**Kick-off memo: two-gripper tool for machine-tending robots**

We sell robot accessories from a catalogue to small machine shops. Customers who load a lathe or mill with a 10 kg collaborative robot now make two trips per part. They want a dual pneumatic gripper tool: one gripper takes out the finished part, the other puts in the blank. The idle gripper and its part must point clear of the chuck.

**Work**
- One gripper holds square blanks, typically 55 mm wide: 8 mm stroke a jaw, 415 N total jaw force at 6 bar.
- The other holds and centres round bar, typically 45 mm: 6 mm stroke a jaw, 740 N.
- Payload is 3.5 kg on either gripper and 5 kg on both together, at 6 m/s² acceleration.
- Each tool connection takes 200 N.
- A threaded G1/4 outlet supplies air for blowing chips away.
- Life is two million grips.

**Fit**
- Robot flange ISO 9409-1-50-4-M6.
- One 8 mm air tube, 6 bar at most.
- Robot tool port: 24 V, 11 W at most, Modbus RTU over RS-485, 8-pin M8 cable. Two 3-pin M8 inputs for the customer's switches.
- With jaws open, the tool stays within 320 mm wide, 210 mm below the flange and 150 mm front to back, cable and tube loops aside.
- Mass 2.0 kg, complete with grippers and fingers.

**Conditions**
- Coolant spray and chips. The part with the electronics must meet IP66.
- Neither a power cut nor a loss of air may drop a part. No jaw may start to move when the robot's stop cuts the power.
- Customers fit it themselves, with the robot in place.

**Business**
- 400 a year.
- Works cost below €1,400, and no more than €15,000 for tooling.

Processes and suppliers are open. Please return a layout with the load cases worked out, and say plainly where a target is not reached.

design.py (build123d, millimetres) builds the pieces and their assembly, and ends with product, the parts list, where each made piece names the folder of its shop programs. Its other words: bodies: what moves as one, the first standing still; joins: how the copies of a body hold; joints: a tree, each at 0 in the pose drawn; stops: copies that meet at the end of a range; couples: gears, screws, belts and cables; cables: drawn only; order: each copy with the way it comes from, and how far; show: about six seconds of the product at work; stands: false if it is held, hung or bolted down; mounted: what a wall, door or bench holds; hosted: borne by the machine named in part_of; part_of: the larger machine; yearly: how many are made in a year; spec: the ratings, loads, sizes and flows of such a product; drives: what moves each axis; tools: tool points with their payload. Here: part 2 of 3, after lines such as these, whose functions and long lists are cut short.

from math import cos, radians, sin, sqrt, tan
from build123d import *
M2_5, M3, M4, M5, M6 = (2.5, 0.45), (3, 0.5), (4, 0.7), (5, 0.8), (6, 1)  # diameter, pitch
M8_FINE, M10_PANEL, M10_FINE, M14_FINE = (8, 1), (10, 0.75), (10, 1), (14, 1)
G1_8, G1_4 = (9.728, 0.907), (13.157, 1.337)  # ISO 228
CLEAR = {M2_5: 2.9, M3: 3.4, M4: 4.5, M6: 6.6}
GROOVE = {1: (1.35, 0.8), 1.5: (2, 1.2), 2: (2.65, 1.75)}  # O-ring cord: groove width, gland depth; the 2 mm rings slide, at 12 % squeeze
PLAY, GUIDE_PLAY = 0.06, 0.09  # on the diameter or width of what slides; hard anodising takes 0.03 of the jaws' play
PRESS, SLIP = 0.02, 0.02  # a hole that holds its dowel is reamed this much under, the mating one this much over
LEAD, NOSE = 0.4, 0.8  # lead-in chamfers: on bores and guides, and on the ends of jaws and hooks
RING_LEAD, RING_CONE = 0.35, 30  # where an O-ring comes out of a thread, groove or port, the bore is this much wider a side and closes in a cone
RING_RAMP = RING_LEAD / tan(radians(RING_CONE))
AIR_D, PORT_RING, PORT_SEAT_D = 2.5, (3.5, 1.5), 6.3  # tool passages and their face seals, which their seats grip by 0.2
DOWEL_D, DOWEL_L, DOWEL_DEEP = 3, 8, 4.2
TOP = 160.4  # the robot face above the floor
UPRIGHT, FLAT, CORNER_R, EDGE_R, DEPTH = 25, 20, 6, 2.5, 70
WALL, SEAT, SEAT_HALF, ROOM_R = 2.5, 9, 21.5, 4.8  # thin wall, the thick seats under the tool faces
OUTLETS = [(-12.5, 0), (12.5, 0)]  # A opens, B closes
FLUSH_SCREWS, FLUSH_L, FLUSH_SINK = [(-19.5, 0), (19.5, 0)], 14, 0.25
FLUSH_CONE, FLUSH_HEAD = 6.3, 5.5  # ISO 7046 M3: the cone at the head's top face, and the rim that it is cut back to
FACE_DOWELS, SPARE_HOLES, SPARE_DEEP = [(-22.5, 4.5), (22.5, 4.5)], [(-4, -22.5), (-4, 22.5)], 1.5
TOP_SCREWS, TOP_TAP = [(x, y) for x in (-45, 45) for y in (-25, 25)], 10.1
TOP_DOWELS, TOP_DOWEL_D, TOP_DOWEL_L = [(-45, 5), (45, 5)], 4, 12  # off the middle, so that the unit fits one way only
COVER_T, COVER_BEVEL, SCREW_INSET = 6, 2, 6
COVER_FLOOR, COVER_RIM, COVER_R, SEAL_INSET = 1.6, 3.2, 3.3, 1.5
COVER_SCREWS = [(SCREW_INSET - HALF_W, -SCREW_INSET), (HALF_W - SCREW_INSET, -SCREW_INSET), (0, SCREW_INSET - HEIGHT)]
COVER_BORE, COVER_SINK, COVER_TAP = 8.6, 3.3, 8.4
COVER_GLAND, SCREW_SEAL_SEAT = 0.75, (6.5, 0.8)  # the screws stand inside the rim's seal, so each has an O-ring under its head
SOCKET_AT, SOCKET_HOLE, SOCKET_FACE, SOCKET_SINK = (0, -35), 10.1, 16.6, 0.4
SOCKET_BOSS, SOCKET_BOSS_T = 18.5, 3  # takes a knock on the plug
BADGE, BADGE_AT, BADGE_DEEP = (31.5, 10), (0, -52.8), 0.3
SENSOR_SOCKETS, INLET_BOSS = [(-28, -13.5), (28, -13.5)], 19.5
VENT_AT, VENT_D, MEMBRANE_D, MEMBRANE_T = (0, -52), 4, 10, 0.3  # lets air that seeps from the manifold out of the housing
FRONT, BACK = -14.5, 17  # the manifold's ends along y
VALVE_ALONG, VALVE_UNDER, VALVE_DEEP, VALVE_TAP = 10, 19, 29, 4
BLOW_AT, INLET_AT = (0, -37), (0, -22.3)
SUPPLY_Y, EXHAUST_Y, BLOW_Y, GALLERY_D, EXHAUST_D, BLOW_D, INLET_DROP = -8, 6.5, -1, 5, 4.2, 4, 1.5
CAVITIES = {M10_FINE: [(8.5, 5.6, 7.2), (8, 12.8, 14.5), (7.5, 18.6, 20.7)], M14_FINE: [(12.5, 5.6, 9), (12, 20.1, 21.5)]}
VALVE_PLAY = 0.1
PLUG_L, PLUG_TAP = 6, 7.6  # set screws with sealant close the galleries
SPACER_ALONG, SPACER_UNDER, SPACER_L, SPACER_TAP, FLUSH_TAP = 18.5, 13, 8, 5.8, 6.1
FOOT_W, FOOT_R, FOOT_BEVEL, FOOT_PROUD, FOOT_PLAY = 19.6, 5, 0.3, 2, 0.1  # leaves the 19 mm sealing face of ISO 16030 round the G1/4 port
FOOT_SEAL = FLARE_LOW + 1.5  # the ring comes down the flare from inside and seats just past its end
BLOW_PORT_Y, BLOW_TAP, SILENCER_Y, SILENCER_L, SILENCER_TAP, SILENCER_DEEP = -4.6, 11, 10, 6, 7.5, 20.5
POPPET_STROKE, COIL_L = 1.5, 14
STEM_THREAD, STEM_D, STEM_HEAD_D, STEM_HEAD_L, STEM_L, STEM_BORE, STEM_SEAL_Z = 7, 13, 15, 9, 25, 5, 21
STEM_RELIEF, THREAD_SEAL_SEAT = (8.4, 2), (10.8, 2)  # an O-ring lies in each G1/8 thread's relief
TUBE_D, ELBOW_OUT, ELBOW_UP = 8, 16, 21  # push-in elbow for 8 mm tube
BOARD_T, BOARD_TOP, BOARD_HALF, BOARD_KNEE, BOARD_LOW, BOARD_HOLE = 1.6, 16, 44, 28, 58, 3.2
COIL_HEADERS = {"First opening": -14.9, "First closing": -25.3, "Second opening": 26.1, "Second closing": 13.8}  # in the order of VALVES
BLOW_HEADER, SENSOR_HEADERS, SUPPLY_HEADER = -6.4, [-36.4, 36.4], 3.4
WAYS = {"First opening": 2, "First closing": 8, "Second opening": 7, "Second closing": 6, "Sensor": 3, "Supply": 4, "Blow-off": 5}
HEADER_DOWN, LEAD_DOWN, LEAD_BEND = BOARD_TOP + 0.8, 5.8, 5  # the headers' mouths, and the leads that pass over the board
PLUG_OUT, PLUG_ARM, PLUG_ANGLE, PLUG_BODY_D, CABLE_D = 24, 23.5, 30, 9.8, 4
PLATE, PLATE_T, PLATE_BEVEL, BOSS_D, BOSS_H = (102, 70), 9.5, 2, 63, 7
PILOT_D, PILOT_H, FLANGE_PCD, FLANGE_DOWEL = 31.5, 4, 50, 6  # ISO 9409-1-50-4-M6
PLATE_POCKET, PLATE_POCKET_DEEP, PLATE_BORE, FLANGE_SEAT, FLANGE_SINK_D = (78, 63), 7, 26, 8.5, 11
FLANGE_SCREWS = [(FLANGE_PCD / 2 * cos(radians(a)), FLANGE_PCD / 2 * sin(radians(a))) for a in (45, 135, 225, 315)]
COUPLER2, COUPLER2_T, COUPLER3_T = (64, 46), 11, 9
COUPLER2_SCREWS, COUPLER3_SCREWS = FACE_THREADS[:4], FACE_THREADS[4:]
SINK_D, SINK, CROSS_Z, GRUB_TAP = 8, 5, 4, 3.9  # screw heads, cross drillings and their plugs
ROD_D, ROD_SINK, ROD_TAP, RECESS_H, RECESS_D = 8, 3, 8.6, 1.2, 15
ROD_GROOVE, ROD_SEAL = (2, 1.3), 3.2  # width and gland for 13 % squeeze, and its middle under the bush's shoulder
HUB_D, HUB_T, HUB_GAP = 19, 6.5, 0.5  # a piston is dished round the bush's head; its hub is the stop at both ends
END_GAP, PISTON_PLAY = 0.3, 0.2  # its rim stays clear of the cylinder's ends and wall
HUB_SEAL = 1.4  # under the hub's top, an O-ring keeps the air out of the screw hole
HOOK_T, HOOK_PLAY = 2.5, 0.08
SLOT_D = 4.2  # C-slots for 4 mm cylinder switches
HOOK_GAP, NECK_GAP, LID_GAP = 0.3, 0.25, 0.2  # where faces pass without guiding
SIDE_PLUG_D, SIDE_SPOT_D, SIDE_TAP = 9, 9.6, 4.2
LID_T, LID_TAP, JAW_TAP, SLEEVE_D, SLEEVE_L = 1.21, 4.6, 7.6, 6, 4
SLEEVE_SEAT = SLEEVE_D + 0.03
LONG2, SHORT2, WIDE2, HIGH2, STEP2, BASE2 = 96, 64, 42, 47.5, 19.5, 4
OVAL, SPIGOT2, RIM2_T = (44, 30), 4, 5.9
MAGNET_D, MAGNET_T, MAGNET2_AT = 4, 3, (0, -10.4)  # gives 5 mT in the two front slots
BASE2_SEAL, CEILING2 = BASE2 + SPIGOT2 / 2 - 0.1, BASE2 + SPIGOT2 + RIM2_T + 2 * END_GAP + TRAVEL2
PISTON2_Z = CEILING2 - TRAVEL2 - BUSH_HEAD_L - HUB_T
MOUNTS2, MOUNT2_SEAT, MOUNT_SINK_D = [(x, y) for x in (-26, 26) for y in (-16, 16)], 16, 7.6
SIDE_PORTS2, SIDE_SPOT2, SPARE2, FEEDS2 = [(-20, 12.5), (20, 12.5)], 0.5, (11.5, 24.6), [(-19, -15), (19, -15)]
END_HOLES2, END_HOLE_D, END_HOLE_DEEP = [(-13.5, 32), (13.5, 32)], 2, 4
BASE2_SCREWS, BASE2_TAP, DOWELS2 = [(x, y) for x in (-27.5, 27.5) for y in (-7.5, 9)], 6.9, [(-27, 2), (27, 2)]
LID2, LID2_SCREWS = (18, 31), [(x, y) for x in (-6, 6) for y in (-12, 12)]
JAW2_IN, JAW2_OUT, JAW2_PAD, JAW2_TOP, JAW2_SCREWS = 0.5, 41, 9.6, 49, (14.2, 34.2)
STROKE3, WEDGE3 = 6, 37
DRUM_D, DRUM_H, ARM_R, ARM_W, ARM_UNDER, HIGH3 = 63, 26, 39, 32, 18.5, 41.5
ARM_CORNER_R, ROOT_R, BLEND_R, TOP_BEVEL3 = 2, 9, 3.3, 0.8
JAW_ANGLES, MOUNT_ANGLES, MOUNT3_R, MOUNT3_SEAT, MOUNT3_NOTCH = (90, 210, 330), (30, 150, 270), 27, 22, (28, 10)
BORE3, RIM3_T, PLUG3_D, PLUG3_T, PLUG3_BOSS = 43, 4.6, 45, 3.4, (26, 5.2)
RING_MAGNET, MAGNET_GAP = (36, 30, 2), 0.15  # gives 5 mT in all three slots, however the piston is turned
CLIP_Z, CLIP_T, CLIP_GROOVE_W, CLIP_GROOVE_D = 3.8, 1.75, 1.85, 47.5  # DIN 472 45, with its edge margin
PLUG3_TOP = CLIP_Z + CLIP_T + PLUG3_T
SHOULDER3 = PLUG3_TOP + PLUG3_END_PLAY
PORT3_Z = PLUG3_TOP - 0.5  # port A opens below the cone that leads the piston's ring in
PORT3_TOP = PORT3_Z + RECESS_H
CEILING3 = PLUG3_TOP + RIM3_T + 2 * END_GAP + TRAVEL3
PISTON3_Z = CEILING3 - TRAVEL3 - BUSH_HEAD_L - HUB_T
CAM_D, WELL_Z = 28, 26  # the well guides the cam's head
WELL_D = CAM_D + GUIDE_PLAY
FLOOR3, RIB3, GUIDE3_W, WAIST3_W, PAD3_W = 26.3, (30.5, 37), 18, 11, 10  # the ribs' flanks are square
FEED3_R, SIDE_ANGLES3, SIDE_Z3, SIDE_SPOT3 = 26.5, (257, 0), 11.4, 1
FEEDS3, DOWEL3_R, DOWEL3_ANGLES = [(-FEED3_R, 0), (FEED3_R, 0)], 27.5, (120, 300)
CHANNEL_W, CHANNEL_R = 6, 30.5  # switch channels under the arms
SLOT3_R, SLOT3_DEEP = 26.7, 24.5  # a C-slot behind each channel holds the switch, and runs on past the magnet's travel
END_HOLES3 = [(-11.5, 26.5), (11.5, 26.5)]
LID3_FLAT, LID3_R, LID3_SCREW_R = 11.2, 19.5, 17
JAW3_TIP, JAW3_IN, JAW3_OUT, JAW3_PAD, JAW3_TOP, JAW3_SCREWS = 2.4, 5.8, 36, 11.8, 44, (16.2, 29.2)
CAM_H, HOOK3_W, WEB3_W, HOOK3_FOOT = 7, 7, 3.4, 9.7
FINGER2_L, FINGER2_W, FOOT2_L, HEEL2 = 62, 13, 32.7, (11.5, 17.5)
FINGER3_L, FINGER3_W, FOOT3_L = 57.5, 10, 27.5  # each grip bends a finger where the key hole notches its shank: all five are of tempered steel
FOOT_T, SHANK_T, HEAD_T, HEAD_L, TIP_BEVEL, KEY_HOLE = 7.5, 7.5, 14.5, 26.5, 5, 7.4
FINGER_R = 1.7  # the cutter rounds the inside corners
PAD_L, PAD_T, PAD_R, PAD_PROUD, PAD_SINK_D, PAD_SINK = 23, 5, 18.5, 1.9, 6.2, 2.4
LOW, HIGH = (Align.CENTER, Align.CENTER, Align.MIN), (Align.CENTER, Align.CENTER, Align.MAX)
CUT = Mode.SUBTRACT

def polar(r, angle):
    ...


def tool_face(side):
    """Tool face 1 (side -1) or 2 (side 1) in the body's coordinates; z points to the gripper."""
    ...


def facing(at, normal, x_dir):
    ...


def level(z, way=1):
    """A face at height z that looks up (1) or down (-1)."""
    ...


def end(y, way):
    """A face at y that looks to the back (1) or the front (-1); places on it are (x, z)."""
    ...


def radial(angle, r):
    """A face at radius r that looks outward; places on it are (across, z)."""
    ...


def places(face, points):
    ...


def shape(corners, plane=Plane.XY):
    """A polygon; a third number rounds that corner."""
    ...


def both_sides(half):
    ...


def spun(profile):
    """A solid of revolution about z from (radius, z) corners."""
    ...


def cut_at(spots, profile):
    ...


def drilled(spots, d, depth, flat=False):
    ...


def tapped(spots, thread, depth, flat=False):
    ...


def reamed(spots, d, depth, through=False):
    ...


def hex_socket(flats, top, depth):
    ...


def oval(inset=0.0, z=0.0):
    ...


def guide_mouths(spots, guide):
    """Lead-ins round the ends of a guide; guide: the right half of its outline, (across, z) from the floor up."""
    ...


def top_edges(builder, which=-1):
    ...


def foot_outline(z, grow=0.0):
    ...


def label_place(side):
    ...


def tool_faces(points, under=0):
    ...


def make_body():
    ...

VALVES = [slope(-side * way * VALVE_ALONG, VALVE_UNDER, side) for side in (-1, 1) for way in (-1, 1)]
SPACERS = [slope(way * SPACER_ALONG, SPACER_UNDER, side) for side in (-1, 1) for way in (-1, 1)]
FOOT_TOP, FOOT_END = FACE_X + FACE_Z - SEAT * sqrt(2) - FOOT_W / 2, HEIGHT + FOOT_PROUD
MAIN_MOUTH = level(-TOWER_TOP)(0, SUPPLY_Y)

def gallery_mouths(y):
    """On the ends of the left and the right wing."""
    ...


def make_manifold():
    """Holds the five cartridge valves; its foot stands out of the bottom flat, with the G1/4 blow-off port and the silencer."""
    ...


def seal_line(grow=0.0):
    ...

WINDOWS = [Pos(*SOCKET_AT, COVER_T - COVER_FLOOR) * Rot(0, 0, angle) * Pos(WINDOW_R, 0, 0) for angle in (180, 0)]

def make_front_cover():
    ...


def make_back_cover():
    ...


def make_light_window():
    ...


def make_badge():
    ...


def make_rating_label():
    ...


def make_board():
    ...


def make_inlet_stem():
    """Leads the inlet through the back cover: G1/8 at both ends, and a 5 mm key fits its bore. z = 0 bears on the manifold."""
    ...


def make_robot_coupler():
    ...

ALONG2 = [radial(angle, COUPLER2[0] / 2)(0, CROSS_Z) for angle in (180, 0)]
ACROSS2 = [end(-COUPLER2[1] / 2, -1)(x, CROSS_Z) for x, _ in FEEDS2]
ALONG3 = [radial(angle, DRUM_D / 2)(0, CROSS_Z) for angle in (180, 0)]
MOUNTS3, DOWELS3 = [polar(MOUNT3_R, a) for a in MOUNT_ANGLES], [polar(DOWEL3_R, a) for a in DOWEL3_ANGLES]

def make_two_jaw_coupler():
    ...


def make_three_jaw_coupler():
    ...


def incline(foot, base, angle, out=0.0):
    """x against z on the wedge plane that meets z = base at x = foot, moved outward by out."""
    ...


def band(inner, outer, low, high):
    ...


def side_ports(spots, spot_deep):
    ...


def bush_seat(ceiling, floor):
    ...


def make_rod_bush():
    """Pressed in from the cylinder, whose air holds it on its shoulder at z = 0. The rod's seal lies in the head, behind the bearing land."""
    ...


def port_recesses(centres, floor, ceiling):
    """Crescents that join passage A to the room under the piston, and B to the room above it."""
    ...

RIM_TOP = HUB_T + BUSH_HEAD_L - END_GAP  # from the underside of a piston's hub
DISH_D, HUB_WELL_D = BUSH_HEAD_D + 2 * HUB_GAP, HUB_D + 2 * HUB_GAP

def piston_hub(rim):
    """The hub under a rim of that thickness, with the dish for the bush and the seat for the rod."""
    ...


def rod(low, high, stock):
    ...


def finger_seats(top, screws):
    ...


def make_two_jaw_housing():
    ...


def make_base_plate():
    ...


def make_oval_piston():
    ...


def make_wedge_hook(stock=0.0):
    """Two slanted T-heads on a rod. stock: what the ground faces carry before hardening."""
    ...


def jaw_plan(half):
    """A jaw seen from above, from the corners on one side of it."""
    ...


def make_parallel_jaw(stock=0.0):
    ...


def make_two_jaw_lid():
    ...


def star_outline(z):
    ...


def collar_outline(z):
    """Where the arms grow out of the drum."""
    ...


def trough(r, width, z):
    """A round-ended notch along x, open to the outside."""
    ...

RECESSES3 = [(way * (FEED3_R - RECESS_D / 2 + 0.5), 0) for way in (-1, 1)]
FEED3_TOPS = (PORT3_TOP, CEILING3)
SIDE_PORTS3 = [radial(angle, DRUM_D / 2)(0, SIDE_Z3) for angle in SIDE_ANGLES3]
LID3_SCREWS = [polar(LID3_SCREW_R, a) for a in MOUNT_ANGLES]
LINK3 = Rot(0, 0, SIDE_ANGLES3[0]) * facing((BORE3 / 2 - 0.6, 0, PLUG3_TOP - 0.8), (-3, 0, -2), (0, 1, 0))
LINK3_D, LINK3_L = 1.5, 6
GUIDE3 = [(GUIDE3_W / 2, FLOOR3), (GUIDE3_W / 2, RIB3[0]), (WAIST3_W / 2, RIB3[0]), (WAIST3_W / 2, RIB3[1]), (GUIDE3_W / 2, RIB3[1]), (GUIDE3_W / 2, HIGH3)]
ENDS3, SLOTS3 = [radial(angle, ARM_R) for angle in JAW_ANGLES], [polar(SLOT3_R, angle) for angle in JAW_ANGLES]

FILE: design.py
def make_three_jaw_housing():
    under = level(0, -1)
    bore, seat, clip, flank = BORE3 / 2, PLUG3_D / 2, CLIP_GROOVE_D / 2, CLIP_Z + CLIP_GROOVE_W
    with BuildPart() as housing:
        extrude(collar_outline(ARM_UNDER), DRUM_H - ARM_UNDER, dir=(0, 0, 1))
        Cylinder(DRUM_D / 2, ARM_UNDER, align=LOW)
        extrude(star_outline(DRUM_H), HIGH3 - DRUM_H, dir=(0, 0, 1))
        chamfer(top_edges(housing), TOP_BEVEL3)
        cut_at([Pos()], [(0, 0), (seat + LEAD, 0), (seat, LEAD), (seat, CLIP_Z), (clip, CLIP_Z), (clip, flank), (seat + RING_LEAD, flank), (seat, flank + RING_RAMP),
                         (seat, SHOULDER3, 0.2), (bore + RING_LEAD, SHOULDER3), (bore + RING_LEAD, PORT3_TOP), (bore, PORT3_TOP + RING_RAMP), (bore, CEILING3), (0, CEILING3)])
        reamed([Pos(0, 0, HIGH3)], WELL_D, HIGH3 - WELL_Z, through=True)
        bush_seat(CEILING3, WELL_Z)
        for angle in JAW_ANGLES:
            extrude(Rot(0, 0, angle) * shape(both_sides(GUIDE3), Plane.YZ), ARM_R, dir=(*polar(1, angle), 0), mode=CUT)
            extrude(Rot(0, 0, angle) * trough(CHANNEL_R, CHANNEL_W, 0), ARM_UNDER, mode=CUT)
        guide_mouths([face(0, 0) for face in ENDS3], GUIDE3)
        drilled([spot for face in ENDS3 for spot in places(face, END_HOLES3)], END_HOLE_D, END_HOLE_DEEP)
        drilled(places(under, SLOTS3), SLOT_D, SLOT3_DEEP)
        for angle in MOUNT_ANGLES:
            extrude(Rot(0, 0, angle) * trough(*MOUNT3_NOTCH, MOUNT3_SEAT), DRUM_H, mode=CUT)
        drilled(places(under, MOUNTS3), CLEAR[M4], DRUM_H)
        reamed(places(under, DOWELS3), DOWEL_D + SLIP, DOWEL_DEEP)
        port_recesses(RECESSES3, PORT3_Z, CEILING3)
        for feed, top in zip(FEEDS3, FEED3_TOPS):
            drilled([under(*feed)], AIR_D, top)
        side_ports(SIDE_PORTS3, SIDE_SPOT3)
        drilled([LINK3], LINK3_D, LINK3_L)
        tapped(places(level(HIGH3), LID3_SCREWS), M2_5, LID_TAP)
    return housing.part


def grooved_disc(d, play, low, high, cord):
    """(radius, z) corners of a rim with an O-ring groove, for a bore of d."""
    width, gland = GROOVE[cord]
    r, middle = (d - play) / 2, (low + high) / 2
    return [(r - LEAD, low), (r, low + LEAD), (r, middle - width / 2), (d / 2 - gland, middle - width / 2), (d / 2 - gland, middle + width / 2), (r, middle + width / 2), (r, high - LEAD), (r - LEAD, high)]


def make_bore_plug():
    """z = 0 lies on the retaining ring; the boss under it has room for the piston's hub."""
    boss, low = PLUG3_BOSS[0] / 2, -PLUG3_BOSS[1]
    with BuildPart() as plug:
        add(spun([(0, low), (boss - LEAD, low), (boss, low + LEAD), (boss, 0), *grooved_disc(PLUG3_D, 2 * PLAY, 0, PLUG3_T, 1.5), (0, PLUG3_T)]))
        drilled([Pos(0, 0, PLUG3_T)], HUB_WELL_D, PLUG3_TOP - PISTON3_Z, flat=True)
    return plug.part


def magnet_groove():
    outer, inner, _ = RING_MAGNET
    with BuildSketch(Plane.XY.offset(RIM_TOP)) as groove:
        Circle(outer / 2 + MAGNET_GAP)
        Circle(inner / 2 - MAGNET_GAP, mode=CUT)
    return groove.sketch


def make_round_piston():
    with BuildPart() as piston:
        add(spun([(0, RIM_TOP - RIM3_T), *grooved_disc(BORE3, PISTON_PLAY, RIM_TOP - RIM3_T, RIM_TOP, 2), (0, RIM_TOP)]))
        piston_hub(RIM3_T)
        extrude(magnet_groove(), -RING_MAGNET[2], mode=CUT)
    return piston.part


CAM_Z = WELL_Z + LID_GAP
ROD3_Z = PISTON3_Z + HUB_T - ROD_SINK


def wedge3(out):
    return incline(HOOK3_FOOT, CAM_Z, WEDGE3, out)


def make_cam(stock=0.0):
    """Three slanted T-slots in a head on a rod; the lands between them run in the housing's well."""
    r, top = CAM_D / 2 + stock, CAM_Z + CAM_H
    with BuildPart(mode=Mode.PRIVATE) as slot:
        extrude(band(wedge3(2 * HOOK_T + HOOK_PLAY + stock), wedge3(CAM_D), CAM_Z, top), CAM_D / 2, both=True)
        extrude(band(wedge3(-HOOK_PLAY), wedge3(HOOK_T + HOOK_PLAY - stock), CAM_Z, top), (HOOK3_W + HOOK_GAP) / 2, both=True)
        extrude(band(wedge3(0), wedge3(3 * HOOK_T), CAM_Z, top), (WEB3_W + HOOK_GAP) / 2, both=True)
    with BuildPart() as cam:
        add(spun([(0, CAM_Z), (r - LEAD - stock, CAM_Z), (r, CAM_Z + LEAD + stock), (r, top), (0, top)]))
        with Locations(*[Rot(0, 0, angle) for angle in JAW_ANGLES]):
            add(slot.part, mode=CUT)
        rod(ROD3_Z, CAM_Z, stock)
    return cam.part


def radial_jaw_plan(stock=0.0):
    """One bevel on each side leads the hook into the cam and the flanges into the guide."""
    wide, tip = (GUIDE3_W - GUIDE_PLAY) / 2 + stock, HOOK3_W / 2 - NOSE
    return jaw_plan([(JAW3_TIP, tip), (JAW3_TIP + wide - tip, wide), (JAW3_OUT, wide)])


def make_radial_jaw(stock=0.0):
    low, top = FLOOR3 + LID_GAP, HIGH3 - LID_GAP
    wide, waist, under, over = (GUIDE3_W - GUIDE_PLAY) / 2 + stock, WAIST3_W / 2 - NECK_GAP, RIB3[0] - GUIDE_PLAY / 2 + stock, RIB3[1] + GUIDE_PLAY / 2 - stock
    section = both_sides([(wide, low), (wide, under), (waist, under), (waist, over), (wide, over), (wide, top), (PAD3_W / 2, top), (PAD3_W / 2, JAW3_TOP)])

    def flank(face, inner):
        knee = CAM_Z + (face(CAM_Z) - inner) / tan(radians(WEDGE3))
        return shape([(face(low), low), (JAW3_OUT, low), (JAW3_OUT, JAW3_TOP), (JAW3_PAD, JAW3_TOP), (JAW3_PAD, top), (inner, top), (inner, knee)], Plane.XZ)

    with BuildPart() as jaw:
        extrude(shape(section, Plane.YZ), JAW3_OUT, dir=(1, 0, 0))
        extrude(flank(wedge3(2 * HOOK_T + 2 * HOOK_PLAY), JAW3_IN), wide, both=True, mode=Mode.INTERSECT)
        extrude(flank(wedge3(0), JAW3_TIP), WEB3_W / 2, both=True)
        extrude(flank(wedge3(0), JAW3_TIP) & band(wedge3(-1), wedge3(HOOK_T + stock), 0, top), HOOK3_W / 2, both=True)
        extrude(radial_jaw_plan(stock), JAW3_TOP, dir=(0, 0, 1), mode=Mode.INTERSECT)
        finger_seats(JAW3_TOP, JAW3_SCREWS)
    return jaw.part


def make_three_jaw_lid():
    with BuildPart() as lid:
        with BuildSketch() as plate:
            RegularPolygon(LID3_FLAT, 3, major_radius=False, rotation=MOUNT_ANGLES[0])
            fillet(plate.vertices(), 2 * LID3_FLAT - LID3_R - 0.9)
        extrude(amount=LID_T)
        drilled(places(level(LID_T), LID3_SCREWS), CLEAR[M2_5], LID_T)
    return lid.part


# ================================================================ fingers and pads
def finger(length, width, foot, screws, heel=None):
    """An L with a head. The outer screw drops through the hole along it, and the pad's screw crosses that hole."""
    head = length - HEAD_L
    root = [(-heel[0], FOOT_T, FINGER_R), (-heel[0], heel[1]), (-SHANK_T, heel[1], FINGER_R)] if heel else [(-SHANK_T, FOOT_T, FINGER_R)]
    flank = [(0, 0), (-foot, 0), (-foot, FOOT_T), *root, (-SHANK_T, head, FINGER_R), (-HEAD_T, head), (-HEAD_T, length), (-TIP_BEVEL, length), (0, length - TIP_BEVEL)]
    middle, under = length - HEAD_L / 2, [level(0, -1)(x, 0) for x in screws]
    with BuildPart() as part:
        extrude(shape(flank, Plane.XZ), width / 2, both=True)
        with Locations((PAD_T - PAD_PROUD - HEAD_T - PAD_R, 0, middle)):
            Cylinder(PAD_R, width, rotation=(90, 0, 0), mode=CUT)
        drilled([Pos(screws[1], 0, length)], KEY_HOLE, length - FOOT_T, flat=True)
        drilled(under, CLEAR[M4], FOOT_T, flat=True)
        reamed(under, SLEEVE_SEAT, SLEEVE_L / 2 + 0.1, through=True)
        drilled([radial(0, 0)(0, middle)], M3[0], HEAD_T)
        drilled([radial(180, HEAD_T)(0, middle)], CLEAR[M3], HEAD_T + screws[1], flat=True)
    return part.part


FINGER2_SCREWS, FINGER3_SCREWS = [x - JAW2_OUT for x in JAW2_SCREWS], [x - JAW3_OUT for x in JAW3_SCREWS]


def make_parallel_finger():
    return finger(FINGER2_L, FINGER2_W, FOOT2_L, FINGER2_SCREWS, HEEL2)


def make_radial_finger():
    return finger(FINGER3_L, FINGER3_W, FOOT3_L, FINGER3_SCREWS)


def pad(width):
    """A segment of a cylinder, its gripping face at z = 0."""
    with BuildPart() as part:
        with BuildSketch(Plane.XZ):
            with Locations((0, PAD_R - PAD_T)):
                Circle(PAD_R)
            Rectangle(PAD_L, PAD_T + 1, align=(Align.CENTER, Align.MAX), mode=Mode.INTERSECT)
        extrude(amount=width / 2, both=True)
        drilled([Pos()], PAD_SINK_D, PAD_SINK, flat=True)
        drilled([Pos()], CLEAR[M3], PAD_T)
    return part.part


def make_wide_pad():
    return pad(FINGER2_W)


def make_narrow_pad():
    return pad(FINGER3_W)


# ================================================================ bought parts
def hexagon(flats, low, high):
    with BuildSketch(Plane.XY.offset(low), mode=Mode.PRIVATE) as sketch:
        RegularPolygon(flats / 2, 6, major_radius=False)
    extrude(sketch.sketch, high - low)


def cross_recess(span, top, depth):
    with Locations(Pos(0, 0, top), Pos(0, 0, top) * Rot(0, 0, 90)):
        add(extrude(shape(both_sides([(span / 8, -depth), (span / 2, 0)]), Plane.XZ), span / 10, both=True, mode=Mode.PRIVATE), mode=CUT)


def shank(thread, length):
    r, tip = thread[0] / 2, 0.6 * thread[1]
    return [(0, -length), (r - tip, -length), (r, tip - length)]


def make_cap_screw(thread, length):
    d, head, key = thread[0], {M4: 7, M6: 10}[thread], {M4: 3, M6: 5}[thread]
    with BuildPart() as screw:
        add(spun([*shank(thread, length), (d / 2, 0), (head / 2, 0), (head / 2, 0.9 * d), (head / 2 - 0.08 * d, d), (0, d)]))
        hex_socket(key, d, 0.55 * d)
    return screw.part


def make_button_screw(thread, length):
    head, high, key = {M2_5: (4.7, 1.4, 1.5), M3: (5.7, 1.65, 2)}[thread]
    with BuildPart() as screw:
        add(spun([*shank(thread, length), (thread[0] / 2, 0), (head / 2, 0), (head / 2, 0.25), (0.4 * head, 0.65 * high, 1), (0.24 * head, high), (0, high)]))
        hex_socket(key, high, 0.65 * high)
    return screw.part


def make_pan_screw(thread, length):
    head, high = {M3: (5.6, 2.4), M4: (8, 3.1)}[thread]
    with BuildPart() as screw:
        add(spun([*shank(thread, length), (thread[0] / 2, 0), (head / 2, 0), (head / 2, 0.7 * high, 0.3 * high), (0.3 * head, high), (0, high)]))
        cross_recess(0.55 * head, high, 0.7 * high)
    return screw.part


def make_countersunk_screw(thread, length, head, key):
    with BuildPart() as screw:
        add(spun([*shank(thread, length), (thread[0] / 2, (thread[0] - head) / 2), (head / 2, 0), (0, 0)]))
        hex_socket(key, 0, 0.4 * thread[0])
    return screw.part


def make_flush_screw():
    with BuildPart() as screw:
        add(spun([*shank(M3, FLUSH_L), (M3[0] / 2, (M3[0] - FLUSH_CONE) / 2), (FLUSH_HEAD / 2, (FLUSH_HEAD - FLUSH_CONE) / 2), (FLUSH_HEAD / 2, 0), (0, 0)]))
        cross_recess(0.55 * FLUSH_HEAD, 0, 1.6)
    return screw.part


def make_grub_screw(thread, length):
    with BuildPart() as screw:
        add(spun([*shank(thread, length), (thread[0] / 2, 0), (0, 0)]))
        hex_socket(thread[0] / 2, 0, 0.4 * thread[0])
    return screw.part


def make_side_plug():
    with BuildPart() as plug:
        add(spun([*shank(M5, 3), (M5[0] / 2, 0), (SIDE_PLUG_D / 2, 0), (SIDE_PLUG_D / 2, 1.1), (SIDE_PLUG_D / 2 - 0.4, 1.5), (0, 1.5)]))
        hex_socket(2.5, 1.5, 2)
    return plug.part


def make_pin(d, length, bore=0.0):
    with BuildPart() as pin:
        add(spun([(bore / 2, 0), (d / 2 - 0.3, 0), (d / 2, 0.3), (d / 2, length - 0.3), (d / 2 - 0.3, length), (bore / 2, length)]))
    return pin.part


def make_membrane():
    with BuildPart() as membrane:
        Cylinder(MEMBRANE_D / 2, MEMBRANE_T, align=HIGH)
    return membrane.part


def make_o_ring(bore, cord):
    with BuildPart() as ring:
        Torus((bore + cord) / 2, cord / 2)
    return ring.part


def make_laid_ring(line, cord):
    """A round O-ring laid along the rim of a sketch."""
    path = line.faces()[0].outer_wire()
    with BuildPart() as ring:
        with BuildSketch(Plane(path @ 0, z_dir=path % 0)):
            Circle(cord / 2)
        sweep(path=path)
    return ring.part


def make_retaining_ring():
    outer = CLIP_GROOVE_D / 2
    with BuildPart() as ring:
        with BuildSketch():
            Circle(outer)
            with Locations((0, -1)):
                Circle(outer - 3.3, mode=CUT)
            eyes = [polar(outer - 3.7, -90 + way * 20) for way in (-1, 1)]
            with Locations(*eyes):
                Circle(2.4)
                Circle(1.25, mode=CUT)
            Polygon((0, 0), polar(2 * outer, -90 - 14), polar(2 * outer, -90 + 14), align=None, mode=CUT)
        extrude(amount=CLIP_T)
    return ring.part


VALVE_SIZES = {M10_FINE: (2.8, 5, 3.5, 12), M14_FINE: (4.6, 8.6, 6, 15.5)}  # seat, chamber, poppet, coil
CHAMBER_L, STEM_ROD, ARMATURE, WAIST, CROSS_D, LEAD_R = 4, 1.2, (5, 3, 6), 1.8, 2.8, 3.8
NOSE_Z, NOSE_PORT_Z = 0.2 - VALVE_DEEP, SUPPLY_Y - BACK + 0.8


def make_valve(thread):
    """A cartridge valve, screwed in with a 4 mm key; z = 0 bears on the manifold. Its lead leaves the coil's end, beside the key.
    From the thread on lie exhaust (on the 10 mm size only), outlet and supply, each behind a ring."""
    seat, chamber, _, coil = VALVE_SIZES[thread]
    width, gland = GROOVE[1]
    bores, run = CAVITIES[thread], 0.5 - VALVE_TAP
    skin = [(thread[0] / 2, 0), (thread[0] / 2, run), ((bores[0][0] - VALVE_PLAY) / 2, run)]
    for n, (d, _, ring) in enumerate(bores):
        land, root, waist, high, low = (d - VALVE_PLAY) / 2, d / 2 - gland, (d - WAIST) / 2, width / 2 - ring, -width / 2 - ring
        if n:
            skin += [(skin[-1][0], high + LEAD), (land, high + LEAD)]
        skin += [(land, high), (root, high), (root, low), (land, low), (land, low - LEAD), (waist, low - LEAD)]
    ports = [NOSE_PORT_Z, -BACK, EXHAUST_Y - BACK][:len(bores)]
    with BuildPart() as valve:
        add(spun([(0, COIL_L), (coil / 2 - 1, COIL_L), (coil / 2, COIL_L - 1), (coil / 2, 0), *skin, (waist, NOSE_Z + LEAD), (waist - LEAD, NOSE_Z), (0, NOSE_Z)]))
        with Locations((0, 0, -BACK)):
            Cylinder(chamber / 2, CHAMBER_L, mode=CUT)
        with Locations((0, 0, NOSE_Z + 0.4)):
            Cylinder(seat / 2, ARMATURE[1] - NOSE_Z, align=LOW, mode=CUT)
        with Locations((0, 0, ARMATURE[1] - 0.2)):
            Cylinder(ARMATURE[0] / 2 + 0.03, ARMATURE[2] + POPPET_STROKE + 0.4, align=LOW, mode=CUT)
        with Locations(*[Pos(0, 0, z) * Rot(0, 90, 0) for z in ports]):
            Cylinder(CROSS_D / 2 - 0.1, thread[0], mode=CUT)
        hex_socket(4, COIL_L, 2.5)
    return valve.part


def make_poppet(thread):
    """The valve's moving part, drawn on the supply seat. It is balanced: a sealed land of the seat's diameter beyond each end port cancels
    the air's push on the seat, and a bore joins its two ends, so that the coil works only against seal drag and seating force."""
    seat, _, head, _ = VALVE_SIZES[thread]
    low, land, rod_r, tip = -BACK - CHAMBER_L / 2, seat / 2 - 0.02, STEM_ROD / 2, NOSE_Z + 0.6
    high, under, over = low + CHAMBER_L - POPPET_STROKE, NOSE_PORT_Z - CROSS_D / 2 - POPPET_STROKE, EXHAUST_Y - BACK + CROSS_D / 2
    d, start, length = ARMATURE
    with BuildPart() as poppet:
        add(spun([(rod_r / 3, tip), (land, tip), (land, under), (rod_r, under), (rod_r, low), (head / 2, low), (head / 2, high), (rod_r, high), (rod_r, over), (land, over),
                  (land, start), (d / 2, start), (d / 2, start + length), (rod_r / 3, start + length)]))
    return poppet.part


def make_valve_ring(bore):
    return make_o_ring(bore - GROOVE[1][1] - 1, 1)


def make_silencer():
    with BuildPart() as silencer:
        add(spun([*shank(G1_8, SILENCER_L), (G1_8[0] / 2, 0), (0, 0)]))
        hex_socket(4, 0, 3)
        drilled([level(-SILENCER_L, -1)(0, 0)], 6, 1.5, flat=True)
    return silencer.part


def make_inlet_elbow():
    """The non-return valve in its stem is not drawn"""
    with BuildPart() as elbow:
        add(spun([*shank(G1_8, STEM_THREAD), (G1_8[0] / 2, -STEM_RELIEF[1]), (STEM_RELIEF[0] / 2, -STEM_RELIEF[1]), (STEM_RELIEF[0] / 2, 0), (6, 0), (6, ELBOW_OUT + 6.5, 4), (0, ELBOW_OUT + 6.5)]))
        hexagon(14, 0, 5)
        with Locations(Pos(0, 0, ELBOW_OUT) * Rot(-90, 0, 0)):
            add(spun([(0, 0), (5, 0), (5, 6.4), (6.6, 8), (6.6, ELBOW_UP - 3), (5, ELBOW_UP - 3), (5, ELBOW_UP - 1.5), (6.4, ELBOW_UP - 1.5), (6.4, ELBOW_UP), (0, ELBOW_UP)]))
        drilled([level(-STEM_THREAD, -1)(0, 0)], STEM_BORE, ELBOW_OUT + STEM_THREAD + 2.5)
        mouth = facing((0, ELBOW_UP, ELBOW_OUT), (0, 1, 0), (1, 0, 0))
        drilled([mouth], STEM_BORE - 0.4, ELBOW_UP, flat=True)
        drilled([mouth], TUBE_D, 14, flat=True)
    return elbow.part


SOCKET_OUT, SOCKET_IN, SOCKET_THREAD, NUT_T = 7.5, 9.5, 5.5, 2.5
SOCKET_RING, SOCKET_SEAT = (10, 1), (12.5, 0.8)  # the O-ring under each socket's flange, and its recess for 20 % squeeze


CONTACTS = {8: ([(0, 0), *[polar(1.65, 90 + 45 * k) for k in range(1, 8)]], 0.6), 3: ([polar(1.7, a) for a in (0, 180, 270)], 1)}  # places, pin diameter


def make_m8_socket(ways):
    """An M8 panel socket (IEC 61076-2-104) with a potted back, and a recess for its O-ring under the flange."""
    seat, gland = SOCKET_SEAT[0] / 2, SOCKET_SEAT[1]
    with BuildPart() as socket:
        add(spun([(0, -SOCKET_IN), (4, -SOCKET_IN), (4, -SOCKET_THREAD), (5, -SOCKET_THREAD), (5, gland), (seat, gland), (seat, 0), (6.75, 0), (6.75, 1.4), (6.1, 2), (4.9, 2), (4.9, SOCKET_OUT), (0, SOCKET_OUT)]))
        cut_at([Pos(0, 0, SOCKET_OUT)], [(2.6, 0), (2.6, -6), (4, -6), (4, 0)])
        drilled([Pos(0, 0, SOCKET_OUT)], 6, 0.5, flat=True)
        drilled(places(level(SOCKET_OUT), CONTACTS[ways][0]), CONTACTS[ways][1] + 0.04, 5, flat=True)
    return socket.part


def make_panel_nut():
    with BuildPart() as nut:
        hexagon(13, 0, NUT_T)
        Hole(M10_PANEL[0] / 2)
    return nut.part


def make_plug_nut():
    with BuildPart() as nut:
        add(spun([(3.3, -4), (4, -4), (4, 0), (4.7, 0), (4.7, 4), (2.7, 4), (2.7, 2), (3.3, 2)]))
    return nut.part


def make_cable_plug():
    """The moulded, angled body of the M8 cable's plug."""
    r, corner = PLUG_BODY_D / 2, PLUG_OUT + SOCKET_SINK - SOCKET_OUT
    with BuildPart() as plug:
        add(spun([(0, 0), (3.25, 0), (3.25, 2), (2.65, 2), (2.65, 4), (r - 0.6, 4), (r - 0.3, 8), (r - 0.3, corner), (0, corner)]))
        with Locations(Pos(0, 0, corner) * Rot(-90, 0, 0)):
            add(spun([(0, -r), (r, -r, r - 0.5), (r, PLUG_ARM, 0.8), (0, PLUG_ARM)]))
        with Locations(*CONTACTS[8][0]):
            Cylinder(CONTACTS[8][1] / 2, 4, align=HIGH)
    return plug.part


HEADER_DEEP, HEADER_HIGH, LEAD_PLUG_L, LEAD_PLUG_IN = 4.1, 4.25, 5.7, 3


def lead_plug_section(ways, play=0.0):
    half = 1.25 * (ways + 1) / 2 + play
    return shape(both_sides([(half, 0.5), (half, 3 + play), (0.8 + play, 3 + play), (0.8 + play, 3.7 + play)]), Plane.XZ)


def make_header(ways):
    """A JST GH side-entry header; its keyed mouth is at y = 0."""
    with BuildPart() as header:
        Box(1.25 * ways + 3.25, HEADER_DEEP, HEADER_HIGH, align=(Align.CENTER, Align.MAX, Align.MIN))
        extrude(lead_plug_section(ways, 0.05), LEAD_PLUG_IN, dir=(0, -1, 0), mode=CUT)
        with Locations((0, -1.75, 3)):
            Box(1.3, 1.6, HEADER_HIGH, align=LOW, mode=CUT)
    return header.part


def make_lead_plug(ways):
    with BuildPart() as plug:
        extrude(Pos(0, -LEAD_PLUG_IN, 0) * lead_plug_section(ways), LEAD_PLUG_L, dir=(0, 1, 0))
        extrude(shape([(-2.4, 3.7), (-1, 3.7), (-1, 4.1)], Plane.YZ), 0.55, both=True)  # latch
    return plug.part


def make_spacer():
    with BuildPart() as spacer:
        hexagon(5.5, 0, SPACER_L)
        add(spun([*shank(M3, 5), (M3[0] / 2, 0), (0, 0)]))
        drilled([Pos(0, 0, SPACER_L)], M3[0], 6, flat=True)
    return spacer.part


# ================================================================ places
UNIT = Pos(0, 0, TOP)
FACE1, FACE2 = UNIT * tool_face(-1), UNIT * tool_face(1)
GRIPPER2, GRIPPER3 = FACE1 * Pos(0, 0, COUPLER2_T), FACE2 * Pos(0, 0, COUPLER3_T)
FRONT_COVER = UNIT * facing((0, -DEPTH / 2, 0), (0, -1, 0), (1, 0, 0))
BACK_COVER = UNIT * facing((0, DEPTH / 2, 0), (0, 1, 0), (-1, 0, 0))
BOARD = UNIT * facing((0, FRONT - SPACER_L, 0), (0, -1, 0), (1, 0, 0))
JAWS2, JAWS3 = [GRIPPER2 * Rot(0, 0, a) for a in (0, 180)], [GRIPPER3 * Rot(0, 0, a) for a in JAW_ANGLES]
VALVE_PLACES = [UNIT * spot for spot in places(end(BACK, 1), [*VALVES, BLOW_AT])]
SOCKETS = [FRONT_COVER * Pos(*SOCKET_AT, COVER_T - SOCKET_SINK), *[BACK_COVER * Pos(*at, COVER_T) for at in SENSOR_SOCKETS[::-1]]]
CABLE_PLUG = SOCKETS[0] * Pos(0, 0, SOCKET_OUT) * Rot(0, 0, -PLUG_ANGLE)
STEM = UNIT * facing((0, BACK, INLET_AT[1]), (0, 1, 0), (-1, 0, 0))
ELBOW = STEM * Pos(0, 0, STEM_L)
RING_DOWN = Pos(0, 0, -GROOVE[PORT_RING[1]][1] / 2)


def header_place(x):
    return BOARD * Pos(x, -HEADER_DOWN, BOARD_T)


def pad_place(jaw, outer, top, length):
    return jaw * radial(180, HEAD_T + PAD_PROUD - outer)(0, top + length - HEAD_L / 2) * Rot(0, 0, 90)


PADS = [*[pad_place(jaw, JAW2_OUT, JAW2_TOP, FINGER2_L) for jaw in JAWS2], *[pad_place(jaw, JAW3_OUT, JAW3_TOP, FINGER3_L) for jaw in JAWS3]]
FINGER_SEATS = [*[jaw * Pos(x, 0, JAW2_TOP) for jaw in JAWS2 for x in JAW2_SCREWS], *[jaw * Pos(x, 0, JAW3_TOP) for jaw in JAWS3 for x in JAW3_SCREWS]]
PORT_RINGS = [
    *[UNIT * spot for spot in tool_faces(OUTLETS, SEAT)],
    *[face * spot for face in (FACE1, FACE2) for spot in places(level(0, -1), OUTLETS)],
    *[GRIPPER2 * Pos(*at) for at in FEEDS2],
    *[GRIPPER3 * Pos(*at) for at in FEEDS3],
    *[GRIPPER2 * Pos(*at, BASE2) for at in FEEDS2],
]
SIDE_PLUGS = [*[GRIPPER2 * s * Pos(0, 0, -SIDE_SPOT2) for s in places(end(-WIDE2 / 2, -1), SIDE_PORTS2)], *[GRIPPER3 * s * Pos(0, 0, -SIDE_SPOT3) for s in SIDE_PORTS3]]
TOOL_DOWELS = [
    *[face * Pos(*at, DOWEL_DEEP - DOWEL_L) for face in (FACE1, FACE2) for at in FACE_DOWELS],
    *[base * Pos(*at, -DOWEL_DEEP) for base, spots in ((GRIPPER2, DOWELS2), (GRIPPER3, DOWELS3)) for at in spots],
]
PISTON2, PISTON3 = GRIPPER2 * Pos(0, 0, PISTON2_Z), GRIPPER3 * Pos(0, 0, PISTON3_Z)
BUSHES, BORE_PLUG = [GRIPPER2 * Pos(0, 0, CEILING2), GRIPPER3 * Pos(0, 0, CEILING3)], GRIPPER3 * Pos(0, 0, CLIP_Z + CLIP_T)

if __name__ == "__main__":
    small_valve, small_poppet, open_seat = make_valve(M10_FINE), make_poppet(M10_FINE), Pos(0, 0, POPPET_STROKE)
    cover_seal, cover_screw = make_laid_ring(seal_line(), 1), make_pan_screw(M4, 10)
    port_ring, rod_seal, window = make_o_ring(*PORT_RING), make_o_ring(ROD_D, 1.5), make_light_window()
    thread_seal, hub_seal, screw_seal, socket_seal = make_o_ring(8.1, 1.5), make_o_ring(ROD_D, 1), make_o_ring(4.5, 1), make_o_ring(*SOCKET_RING)
    flush_screw, gallery_plug, exhaust_plug = make_flush_screw(), make_grub_screw(M6, PLUG_L), make_grub_screw(M5, PLUG_L)
    outer_ring, middle_ring, nose_ring = [make_valve_ring(d) for d, _, _ in CAVITIES[M10_FINE]]
    small_seats, large_seats = [[Pos(0, 0, -depth) for _, _, depth in CAVITIES[size]] for size in (M10_FINE, M14_FINE)]
    spacer, board_screw, sensor_socket, panel_nut = make_spacer(), make_pan_screw(M3, 6), make_m8_socket(3), make_panel_nut()
    headers, lead_plugs = [{kind: make(ways) for kind, ways in WAYS.items()} for make in (make_header, make_lead_plug)]
    top_screw, flange_screw, top_dowel = make_cap_screw(M6, 18), make_cap_screw(M6, 16), make_pin(TOP_DOWEL_D, TOP_DOWEL_L)
    tool_dowel, grub_screw, side_plug = make_pin(DOWEL_D, DOWEL_L), make_grub_screw(M3, 3), make_side_plug()
    m4 = {length: make_cap_screw(M4, length) for length in (10, 12, 14, 25, 30)}
    base_screw, piston_screw = make_countersunk_screw(M3, 10, 6.72, 2), make_countersunk_screw(M4, 10, 8.96, 2.5)
    lid_screw, pad_screw = make_button_screw(M2_5, 5), make_button_screw(M3, 14)
    rod_bush, sleeve = make_rod_bush(), make_pin(SLEEVE_D, SLEEVE_L, 4.2)
    parallel_jaw, parallel_finger, wide_pad = make_parallel_jaw(), make_parallel_finger(), make_wide_pad()
    radial_jaw, radial_finger, narrow_pad = make_radial_jaw(), make_radial_finger(), make_narrow_pad()
    assembly = Compound(children=[
        UNIT * make_body(),  # Body-1
        UNIT * make_manifold(),  # Manifold-1
        *[UNIT * s * gallery_plug for s in (MAIN_MOUTH, *gallery_mouths(SUPPLY_Y))],  # Gallery plug
        *[UNIT * s * exhaust_plug for s in gallery_mouths(EXHAUST_Y)],  # Exhaust plug
        *[place * small_valve for place in VALVE_PLACES[0:4:2]],  # Opening valve
        *[place * small_poppet for place in VALVE_PLACES[0:4:2]],  # Opening poppet
        *[place * small_valve for place in VALVE_PLACES[1:4:2]],  # Closing valve
        *[place * open_seat * small_poppet for place in VALVE_PLACES[1:4:2]],  # Closing poppet
        VALVE_PLACES[4] * make_valve(M14_FINE),  # Blow-off valve-1
        VALVE_PLACES[4] * make_poppet(M14_FINE),  # Blow-off poppet-1
        *[place * small_seats[0] * outer_ring for place in VALVE_PLACES[:4]],  # Outer valve ring
        *[place * small_seats[1] * middle_ring for place in VALVE_PLACES[:4]],  # Middle valve ring
        *[place * small_seats[2] * nose_ring for place in VALVE_PLACES[:4]],  # Inner valve ring
        VALVE_PLACES[4] * large_seats[0] * make_valve_ring(CAVITIES[M14_FINE][0][0]),  # Outer blow-off ring-1
        VALVE_PLACES[4] * large_seats[1] * make_valve_ring(CAVITIES[M14_FINE][1][0]),  # Inner blow-off ring-1
        UNIT * Pos(0, 0, -FOOT_SEAL) * make_laid_ring(foot_outline(0, FOOT_PLAY - GROOVE[1][1] / 2), 1),  # Foot seal-1
        *[place * RING_DOWN * port_ring for place in PORT_RINGS],  # Port ring
        *[UNIT * s * flush_screw for s in tool_faces(FLUSH_SCREWS, FLUSH_SINK)],  # Manifold screw
        UNIT * level(-FOOT_END, -1)(0, SILENCER_Y) * make_silencer(),  # Silencer-1
        STEM * make_inlet_stem(),  # Inlet stem-1
        STEM * Pos(0, 0, STEM_SEAL_Z) * make_o_ring(12.3, 1.5),  # Stem seal-1
        ELBOW * make_inlet_elbow(),  # Inlet elbow-1
        *[place * Pos(0, 0, -STEM_RELIEF[1] / 2) * thread_seal for place in (STEM, ELBOW)],  # Thread seal
        *[BOARD * Pos(*at, -SPACER_L) * spacer for at in SPACERS],  # Spacer
        BOARD * make_board(),  # Control board-1
        *[BOARD * Pos(*at, BOARD_T) * board_screw for at in SPACERS],  # Board screw
        header_place(COIL_HEADERS["First opening"]) * headers["First opening"],  # First opening header-1
        header_place(COIL_HEADERS["First opening"]) * lead_plugs["First opening"],  # First opening plug-1
        header_place(COIL_HEADERS["First closing"]) * headers["First closing"],  # First closing header-1
        header_place(COIL_HEADERS["First closing"]) * lead_plugs["First closing"],  # First closing plug-1
        header_place(COIL_HEADERS["Second opening"]) * headers["Second opening"],  # Second opening header-1
        header_place(COIL_HEADERS["Second opening"]) * lead_plugs["Second opening"],  # Second opening plug-1
        header_place(COIL_HEADERS["Second closing"]) * headers["Second closing"],  # Second closing header-1
        header_place(COIL_HEADERS["Second closing"]) * lead_plugs["Second closing"],  # Second closing plug-1
        *[header_place(x) * headers["Sensor"] for x in SENSOR_HEADERS],  # Sensor header
        *[header_place(x) * lead_plugs["Sensor"] for x in SENSOR_HEADERS],  # Sensor plug
        header_place(SUPPLY_HEADER) * headers["Supply"],  # Supply header-1
        header_place(SUPPLY_HEADER) * lead_plugs["Supply"],  # Supply plug-1
        header_place(BLOW_HEADER) * headers["Blow-off"],  # Blow-off header-1
        header_place(BLOW_HEADER) * lead_plugs["Blow-off"],  # Blow-off plug-1
        FRONT_COVER * make_front_cover(),  # Front cover-1
        BACK_COVER * make_back_cover(),  # Back cover-1
        BACK_COVER * Pos(*VENT_AT, COVER_T - COVER_FLOOR) * make_membrane(),  # Vent membrane-1
        *[cover * Pos(0, 0, COVER_GLAND / 2) * cover_seal for cover in (FRONT_COVER, BACK_COVER)],  # Cover seal
        *[cover * Pos(*at, COVER_T - COVER_SINK - SCREW_SEAL_SEAT[1] / 2) * screw_seal for cover in (FRONT_COVER, BACK_COVER) for at in COVER_SCREWS],  # Screw seal
        *[cover * Pos(*at, COVER_T - COVER_SINK) * cover_screw for cover in (FRONT_COVER, BACK_COVER) for at in COVER_SCREWS],  # Cover screw
        *[FRONT_COVER * place * window for place in WINDOWS],  # Light window
        FRONT_COVER * Pos(*BADGE_AT, COVER_T - BADGE_DEEP) * make_badge(),  # Badge-1
        UNIT * label_place(1) * make_rating_label(),  # Rating label-1
        SOCKETS[0] * Rot(0, 0, -PLUG_ANGLE) * make_m8_socket(8),  # Data socket-1
        *[place * sensor_socket for place in SOCKETS[1:]],  # Sensor socket
        *[place * Pos(0, 0, SOCKET_SEAT[1] / 2) * socket_seal for place in SOCKETS],  # Socket seal
        *[place * Pos(0, 0, -wall - NUT_T) * panel_nut for place, wall in zip(SOCKETS, (SOCKET_BOSS_T - SOCKET_SINK, COVER_FLOOR, COVER_FLOOR))],  # Panel nut
        CABLE_PLUG * make_plug_nut(),  # Plug nut-1
        CABLE_PLUG * make_cable_plug(),  # Cable plug-1
        UNIT * make_robot_coupler(),  # Robot coupler-1
        *[UNIT * Pos(*at, PLATE_T) * top_screw for at in TOP_SCREWS],  # Top screw
        *[UNIT * Pos(*at, -TOP_DOWEL_L / 2 - 0.2) * top_dowel for at in TOP_DOWELS],  # Top dowel
        *[UNIT * s * flange_screw for s in places(level(FLANGE_SEAT, -1), FLANGE_SCREWS)],  # Flange screw
        UNIT * Pos(0, FLANGE_PCD / 2, PLATE_T + BOSS_H - 6) * make_pin(FLANGE_DOWEL, 10),  # Flange dowel-1
        FACE1 * make_two_jaw_coupler(),  # Two-jaw coupler-1
        FACE2 * make_three_jaw_coupler(),  # Three-jaw coupler-1
        *[place * Pos(0, 0, -0.1) * grub_screw for place in (*[FACE1 * s for s in ALONG2 + ACROSS2], *[FACE2 * s for s in ALONG3])],  # Drilling plug
        *[place * tool_dowel for place in TOOL_DOWELS],  # Tool dowel
        *[GRIPPER2 * Pos(*at, -SINK) * m4[12] for at in COUPLER2_SCREWS],  # Two-jaw coupler screw
        *[GRIPPER3 * Pos(*at, -SINK) * m4[10] for at in COUPLER3_SCREWS],  # Three-jaw coupler screw
        GRIPPER2 * make_two_jaw_housing(),  # Two-jaw housing-1
        GRIPPER2 * make_base_plate(),  # Base plate-1
        GRIPPER2 * Pos(0, 0, BASE2_SEAL) * make_laid_ring(oval(GROOVE[1.5][1] / 2 - RING_LEAD), 1.5),  # Base seal-1
        *[GRIPPER2 * s * base_screw for s in places(level(0.09, -1), BASE2_SCREWS)],  # Base screw
        PISTON2 * make_oval_piston(),  # Oval piston-1
        PISTON2 * Pos(0, 0, RIM_TOP - RIM2_T / 2) * make_laid_ring(oval(GROOVE[2][1] / 2), 2),  # Oval piston seal-1
        GRIPPER2 * make_wedge_hook(),  # Wedge hook-1
        *[jaw * parallel_jaw for jaw in JAWS2],  # Parallel jaw
        GRIPPER2 * Pos(0, 0, HIGH2) * make_two_jaw_lid(),  # Two-jaw lid-1
        *[GRIPPER2 * Pos(*at, MOUNT2_SEAT) * m4[25] for at in MOUNTS2],  # Two-jaw mounting screw
        *[jaw * Pos(JAW2_OUT, 0, JAW2_TOP) * parallel_finger for jaw in JAWS2],  # Parallel finger
        *[place * wide_pad for place in PADS[:2]],  # Wide pad
        GRIPPER3 * make_three_jaw_housing(),  # Three-jaw housing-1
        GRIPPER3 * Pos(0, 0, CLIP_Z) * make_retaining_ring(),  # Retaining ring-1
        BORE_PLUG * make_bore_plug(),  # Bore plug-1
        BORE_PLUG * Pos(0, 0, PLUG3_T / 2) * make_o_ring(42.3, 1.5),  # Bore plug seal-1
        PISTON3 * make_round_piston(),  # Round piston-1
        PISTON3 * Pos(0, 0, RIM_TOP - RIM3_T / 2) * make_o_ring(39.25, 2),  # Round piston seal-1
        GRIPPER3 * make_cam(),  # Cam-1
        *[jaw * radial_jaw for jaw in JAWS3],  # Radial jaw
        GRIPPER3 * Pos(0, 0, HIGH3) * make_three_jaw_lid(),  # Three-jaw lid-1
        *[GRIPPER3 * Pos(*at, MOUNT3_SEAT) * m4[30] for at in MOUNTS3],  # Three-jaw mounting screw
        *[jaw * Pos(JAW3_OUT, 0, JAW3_TOP) * radial_finger for jaw in JAWS3],  # Radial finger
        *[place * narrow_pad for place in PADS[2:]],  # Narrow pad
        *[place * rod_bush for place in BUSHES],  # Rod bush
        *[place * Pos(0, 0, -ROD_SEAL) * rod_seal for place in BUSHES],  # Rod seal
        *[piston * Pos(0, 0, HUB_T - HUB_SEAL) * hub_seal for piston in (PISTON2, PISTON3)],  # Hub seal
        *[piston * level(0.12, -1)(0, 0) * piston_screw for piston in (PISTON2, PISTON3)],  # Piston screw
        PISTON2 * Pos(*MAGNET2_AT, RIM_TOP - MAGNET_T) * make_pin(MAGNET_D, MAGNET_T),  # Magnet-1
        PISTON3 * Pos(0, 0, RIM_TOP - RING_MAGNET[2]) * make_pin(RING_MAGNET[0], RING_MAGNET[2], RING_MAGNET[1]),  # Ring magnet-1
        *[base * Pos(*at, high + LID_T) * lid_screw for base, high, spots in ((GRIPPER2, HIGH2, LID2_SCREWS), (GRIPPER3, HIGH3, LID3_SCREWS)) for at in spots],  # Lid screw
        *[place * side_plug for place in SIDE_PLUGS],  # Side plug
        *[place * Pos(0, 0, -SLEEVE_L / 2 - 0.1) * sleeve for place in FINGER_SEATS],  # Centring sleeve
        *[place * Pos(0, 0, FOOT_T) * m4[14] for place in FINGER_SEATS],  # Finger screw
        *[place * Pos(0, 0, -PAD_SINK) * pad_screw for place in PADS],  # Pad screw
    ])


# ================================================================ the product
def at(place, *point):
    return [round(v, 3) for v in (place * Pos(*point)).position]


def way(place, *direction):
    return [round(v, 5) for v in (place * Pos(*direction)).position - place.position]


def copies(name, count, first=1):
    return [f"{name}-{n}" for n in range(first, first + count)]


def made(folder, material, finish):
    return {"folder": folder, "material": material, "finish": finish}


def thread(size, male, start, stop):
    return {"male": male, "d": size[0], "pitch": size[1], "from": [0, 0, start], "to": [0, 0, stop]}


def bought(name, finish, material, grams=None, *threads, **more):
    return {"bought": name, "finish": finish, "material": material, **({"grams": grams} if grams else {}), **({"threads": list(threads)} if threads else {}), **more}


def screw(name, finish="stainless steel"):
    return {"bought": name, "finish": finish}


def o_ring(size):
    return bought(f"O-ring {size} NBR", "black rubber", "rubber NBR")


def valve_pair(name, catalogue, size, grams):
    return {f"{name} valve": bought(catalogue, "stainless steel", "stainless steel 430", grams, thread(size, True, 0, 0.5 - VALVE_TAP)),
            f"{name} poppet": bought(catalogue, "stainless steel", "stainless steel 430", 1)}


def m8_panel(name):
    return bought(name, "nickel", "brass C360", 5, thread(M10_PANEL, True, 0, -SOCKET_THREAD), thread(M8_FINE, False, SOCKET_OUT, SOCKET_OUT - 6))


def put(names, place, direction, travel, **more):
    return {"put": [names] if isinstance(names, str) else names, "from": way(place, *direction), "travel": travel, **more}


def sealed_socket(name, n):
    """The steps for the n-th panel socket: its ring goes into the flange, the socket into its cover, and the nut on from inside."""
    place = SOCKETS[n - 1]
    return [{"group": f"socket {n}", "steps": [{"put": [name]}, put(f"Socket seal-{n}", place, DOWN, 15)]}, put(f"@socket {n}", place, UP, 15), put(f"Panel nut-{n}", place, DOWN, 15)]


def lead(d, finish, *points):
    """A cable on the housing through (x, y, z) places and directions in the body's coordinates."""
    return {"d": d, "finish": finish, "through": [["housing", at(UNIT, *p), list(v)] for p, v in points]}


def over_the_board(x):
    """The last stretch of a lead: forward over the board's top edge, then in a quarter turn down into its plug."""
    y, plug_top = FRONT - SPACER_L - BOARD_T - 2, HEADER_DOWN + LEAD_PLUG_IN - LEAD_PLUG_L
    return [((x, y + plug_top - LEAD_DOWN, -LEAD_DOWN), (0, -1, 0)), ((x, y, -plug_top), (0, 0, -1))]


def coil_lead(valve, rise_x, header_x):
    """Out of the coil's end, in a quarter turn into the hollow of the back cover, up, and forward over the manifold."""
    x, z = valve
    aim, y = Vector(rise_x - x, 0, 6).normalized(), BACK + COIL_L
    root = Vector(x, y, z) - aim * LEAD_R
    return lead(1.4, "red plastic", (tuple(root), (0, 1, 0)), (tuple(root + aim * LEAD_BEND + Vector(0, LEAD_BEND, 0)), tuple(aim)),
                ((rise_x, y + LEAD_BEND, -LEAD_DOWN - LEAD_BEND), (0, 0, 1)), ((rise_x, y, -LEAD_DOWN), (0, -1, 0)), *over_the_board(header_x))


def sensor_lead(side, header_x):
    """With a loop of slack, so that the back cover lifts off while the lead stays plugged in."""
    x, z = SENSOR_SOCKETS[1]
    loop = [((x, DEPTH / 2 + COVER_T - SOCKET_IN, z), (0, -1)), ((x, 25, -12.6), (0, -1)), ((18, 15, -11.5), (-1, 0)), ((8, 5, -11.5), (0, -1)), ((18, -5, -11), (1, 0))]
    return lead(1.8, "grey plastic", *[((side * px, py, pz), (side * dx, dy, 0)) for (px, py, pz), (dx, dy) in loop], *over_the_board(header_x))


UP, DOWN = (0, 0, 1), (0, 0, -1)
AL, STEEL, TOUGH_STEEL, BRONZE = "aluminium 6061-T6", "case-hardening steel 16MnCr5", "alloy steel 42CrMo4", "phosphor bronze"
CLEAR_ANODISED, BLACK_ANODISED, HARD_ANODISED = "aluminium", "#353537 anodised aluminium", "#38383a anodised aluminium"
PRESSURE, SEAL_DRAG = 0.6, 55  # N/mm2, N
PULL2 = PRESSURE * (oval().area - Circle(ROD_D / 2).area) - SEAL_DRAG
PULL3 = PRESSURE * (Circle(BORE3 / 2).area - Circle(ROD_D / 2).area) - SEAL_DRAG
# Each valve's joint, with the name and copy number of its two pieces
POPPETS = {"open 1": ("Opening", 1), "close 1": ("Closing", 1), "open 2": ("Opening", 2), "close 2": ("Closing", 2), "blow-off": ("Blow-off", 1)}
VALVE_RINGS = [*[[f"{where} valve ring-{n}" for where in ("Outer", "Middle", "Inner")] for n in (1, 2, 3, 4)], ["Outer blow-off ring-1", "Inner blow-off ring-1"]]
JAWS = [("jaw 1", "Parallel jaw-1", "Parallel finger-1", "Wide pad-1"), ("jaw 2", "Parallel jaw-2", "Parallel finger-2", "Wide pad-2"),
        *[(f"jaw {n + 2}", f"Radial jaw-{n}", f"Radial finger-{n}", f"Narrow pad-{n}") for n in (1, 2, 3)]]
PLUG_END = at(CABLE_PLUG, 0, PLUG_ARM, PLUG_OUT + SOCKET_SINK - SOCKET_OUT)
TUBE_END, INLET = at(ELBOW, 0, ELBOW_UP - 14, ELBOW_OUT), at(ELBOW, 0, 0, ELBOW_OUT / 2)
# The rooms under and above each piston: a place in it, its valve, and the poppet's position that feeds it
CHAMBERS = [(GRIPPER2, (*FEEDS2[0], BASE2 + SPIGOT2), "open 1", POPPET_STROKE), (GRIPPER2, (12, 0, CEILING2 - 3), "close 1", 0),
            (GRIPPER3, (*FEEDS3[0], PLUG3_TOP), "open 2", POPPET_STROKE), (GRIPPER3, (12, 0, CEILING3 - 3), "close 2", 0)]

product = {
    "name": "Dual pneumatic gripper interface",
    "yearly": 400,
    "pieces": {
        "Body": made("body", AL, CLEAR_ANODISED),
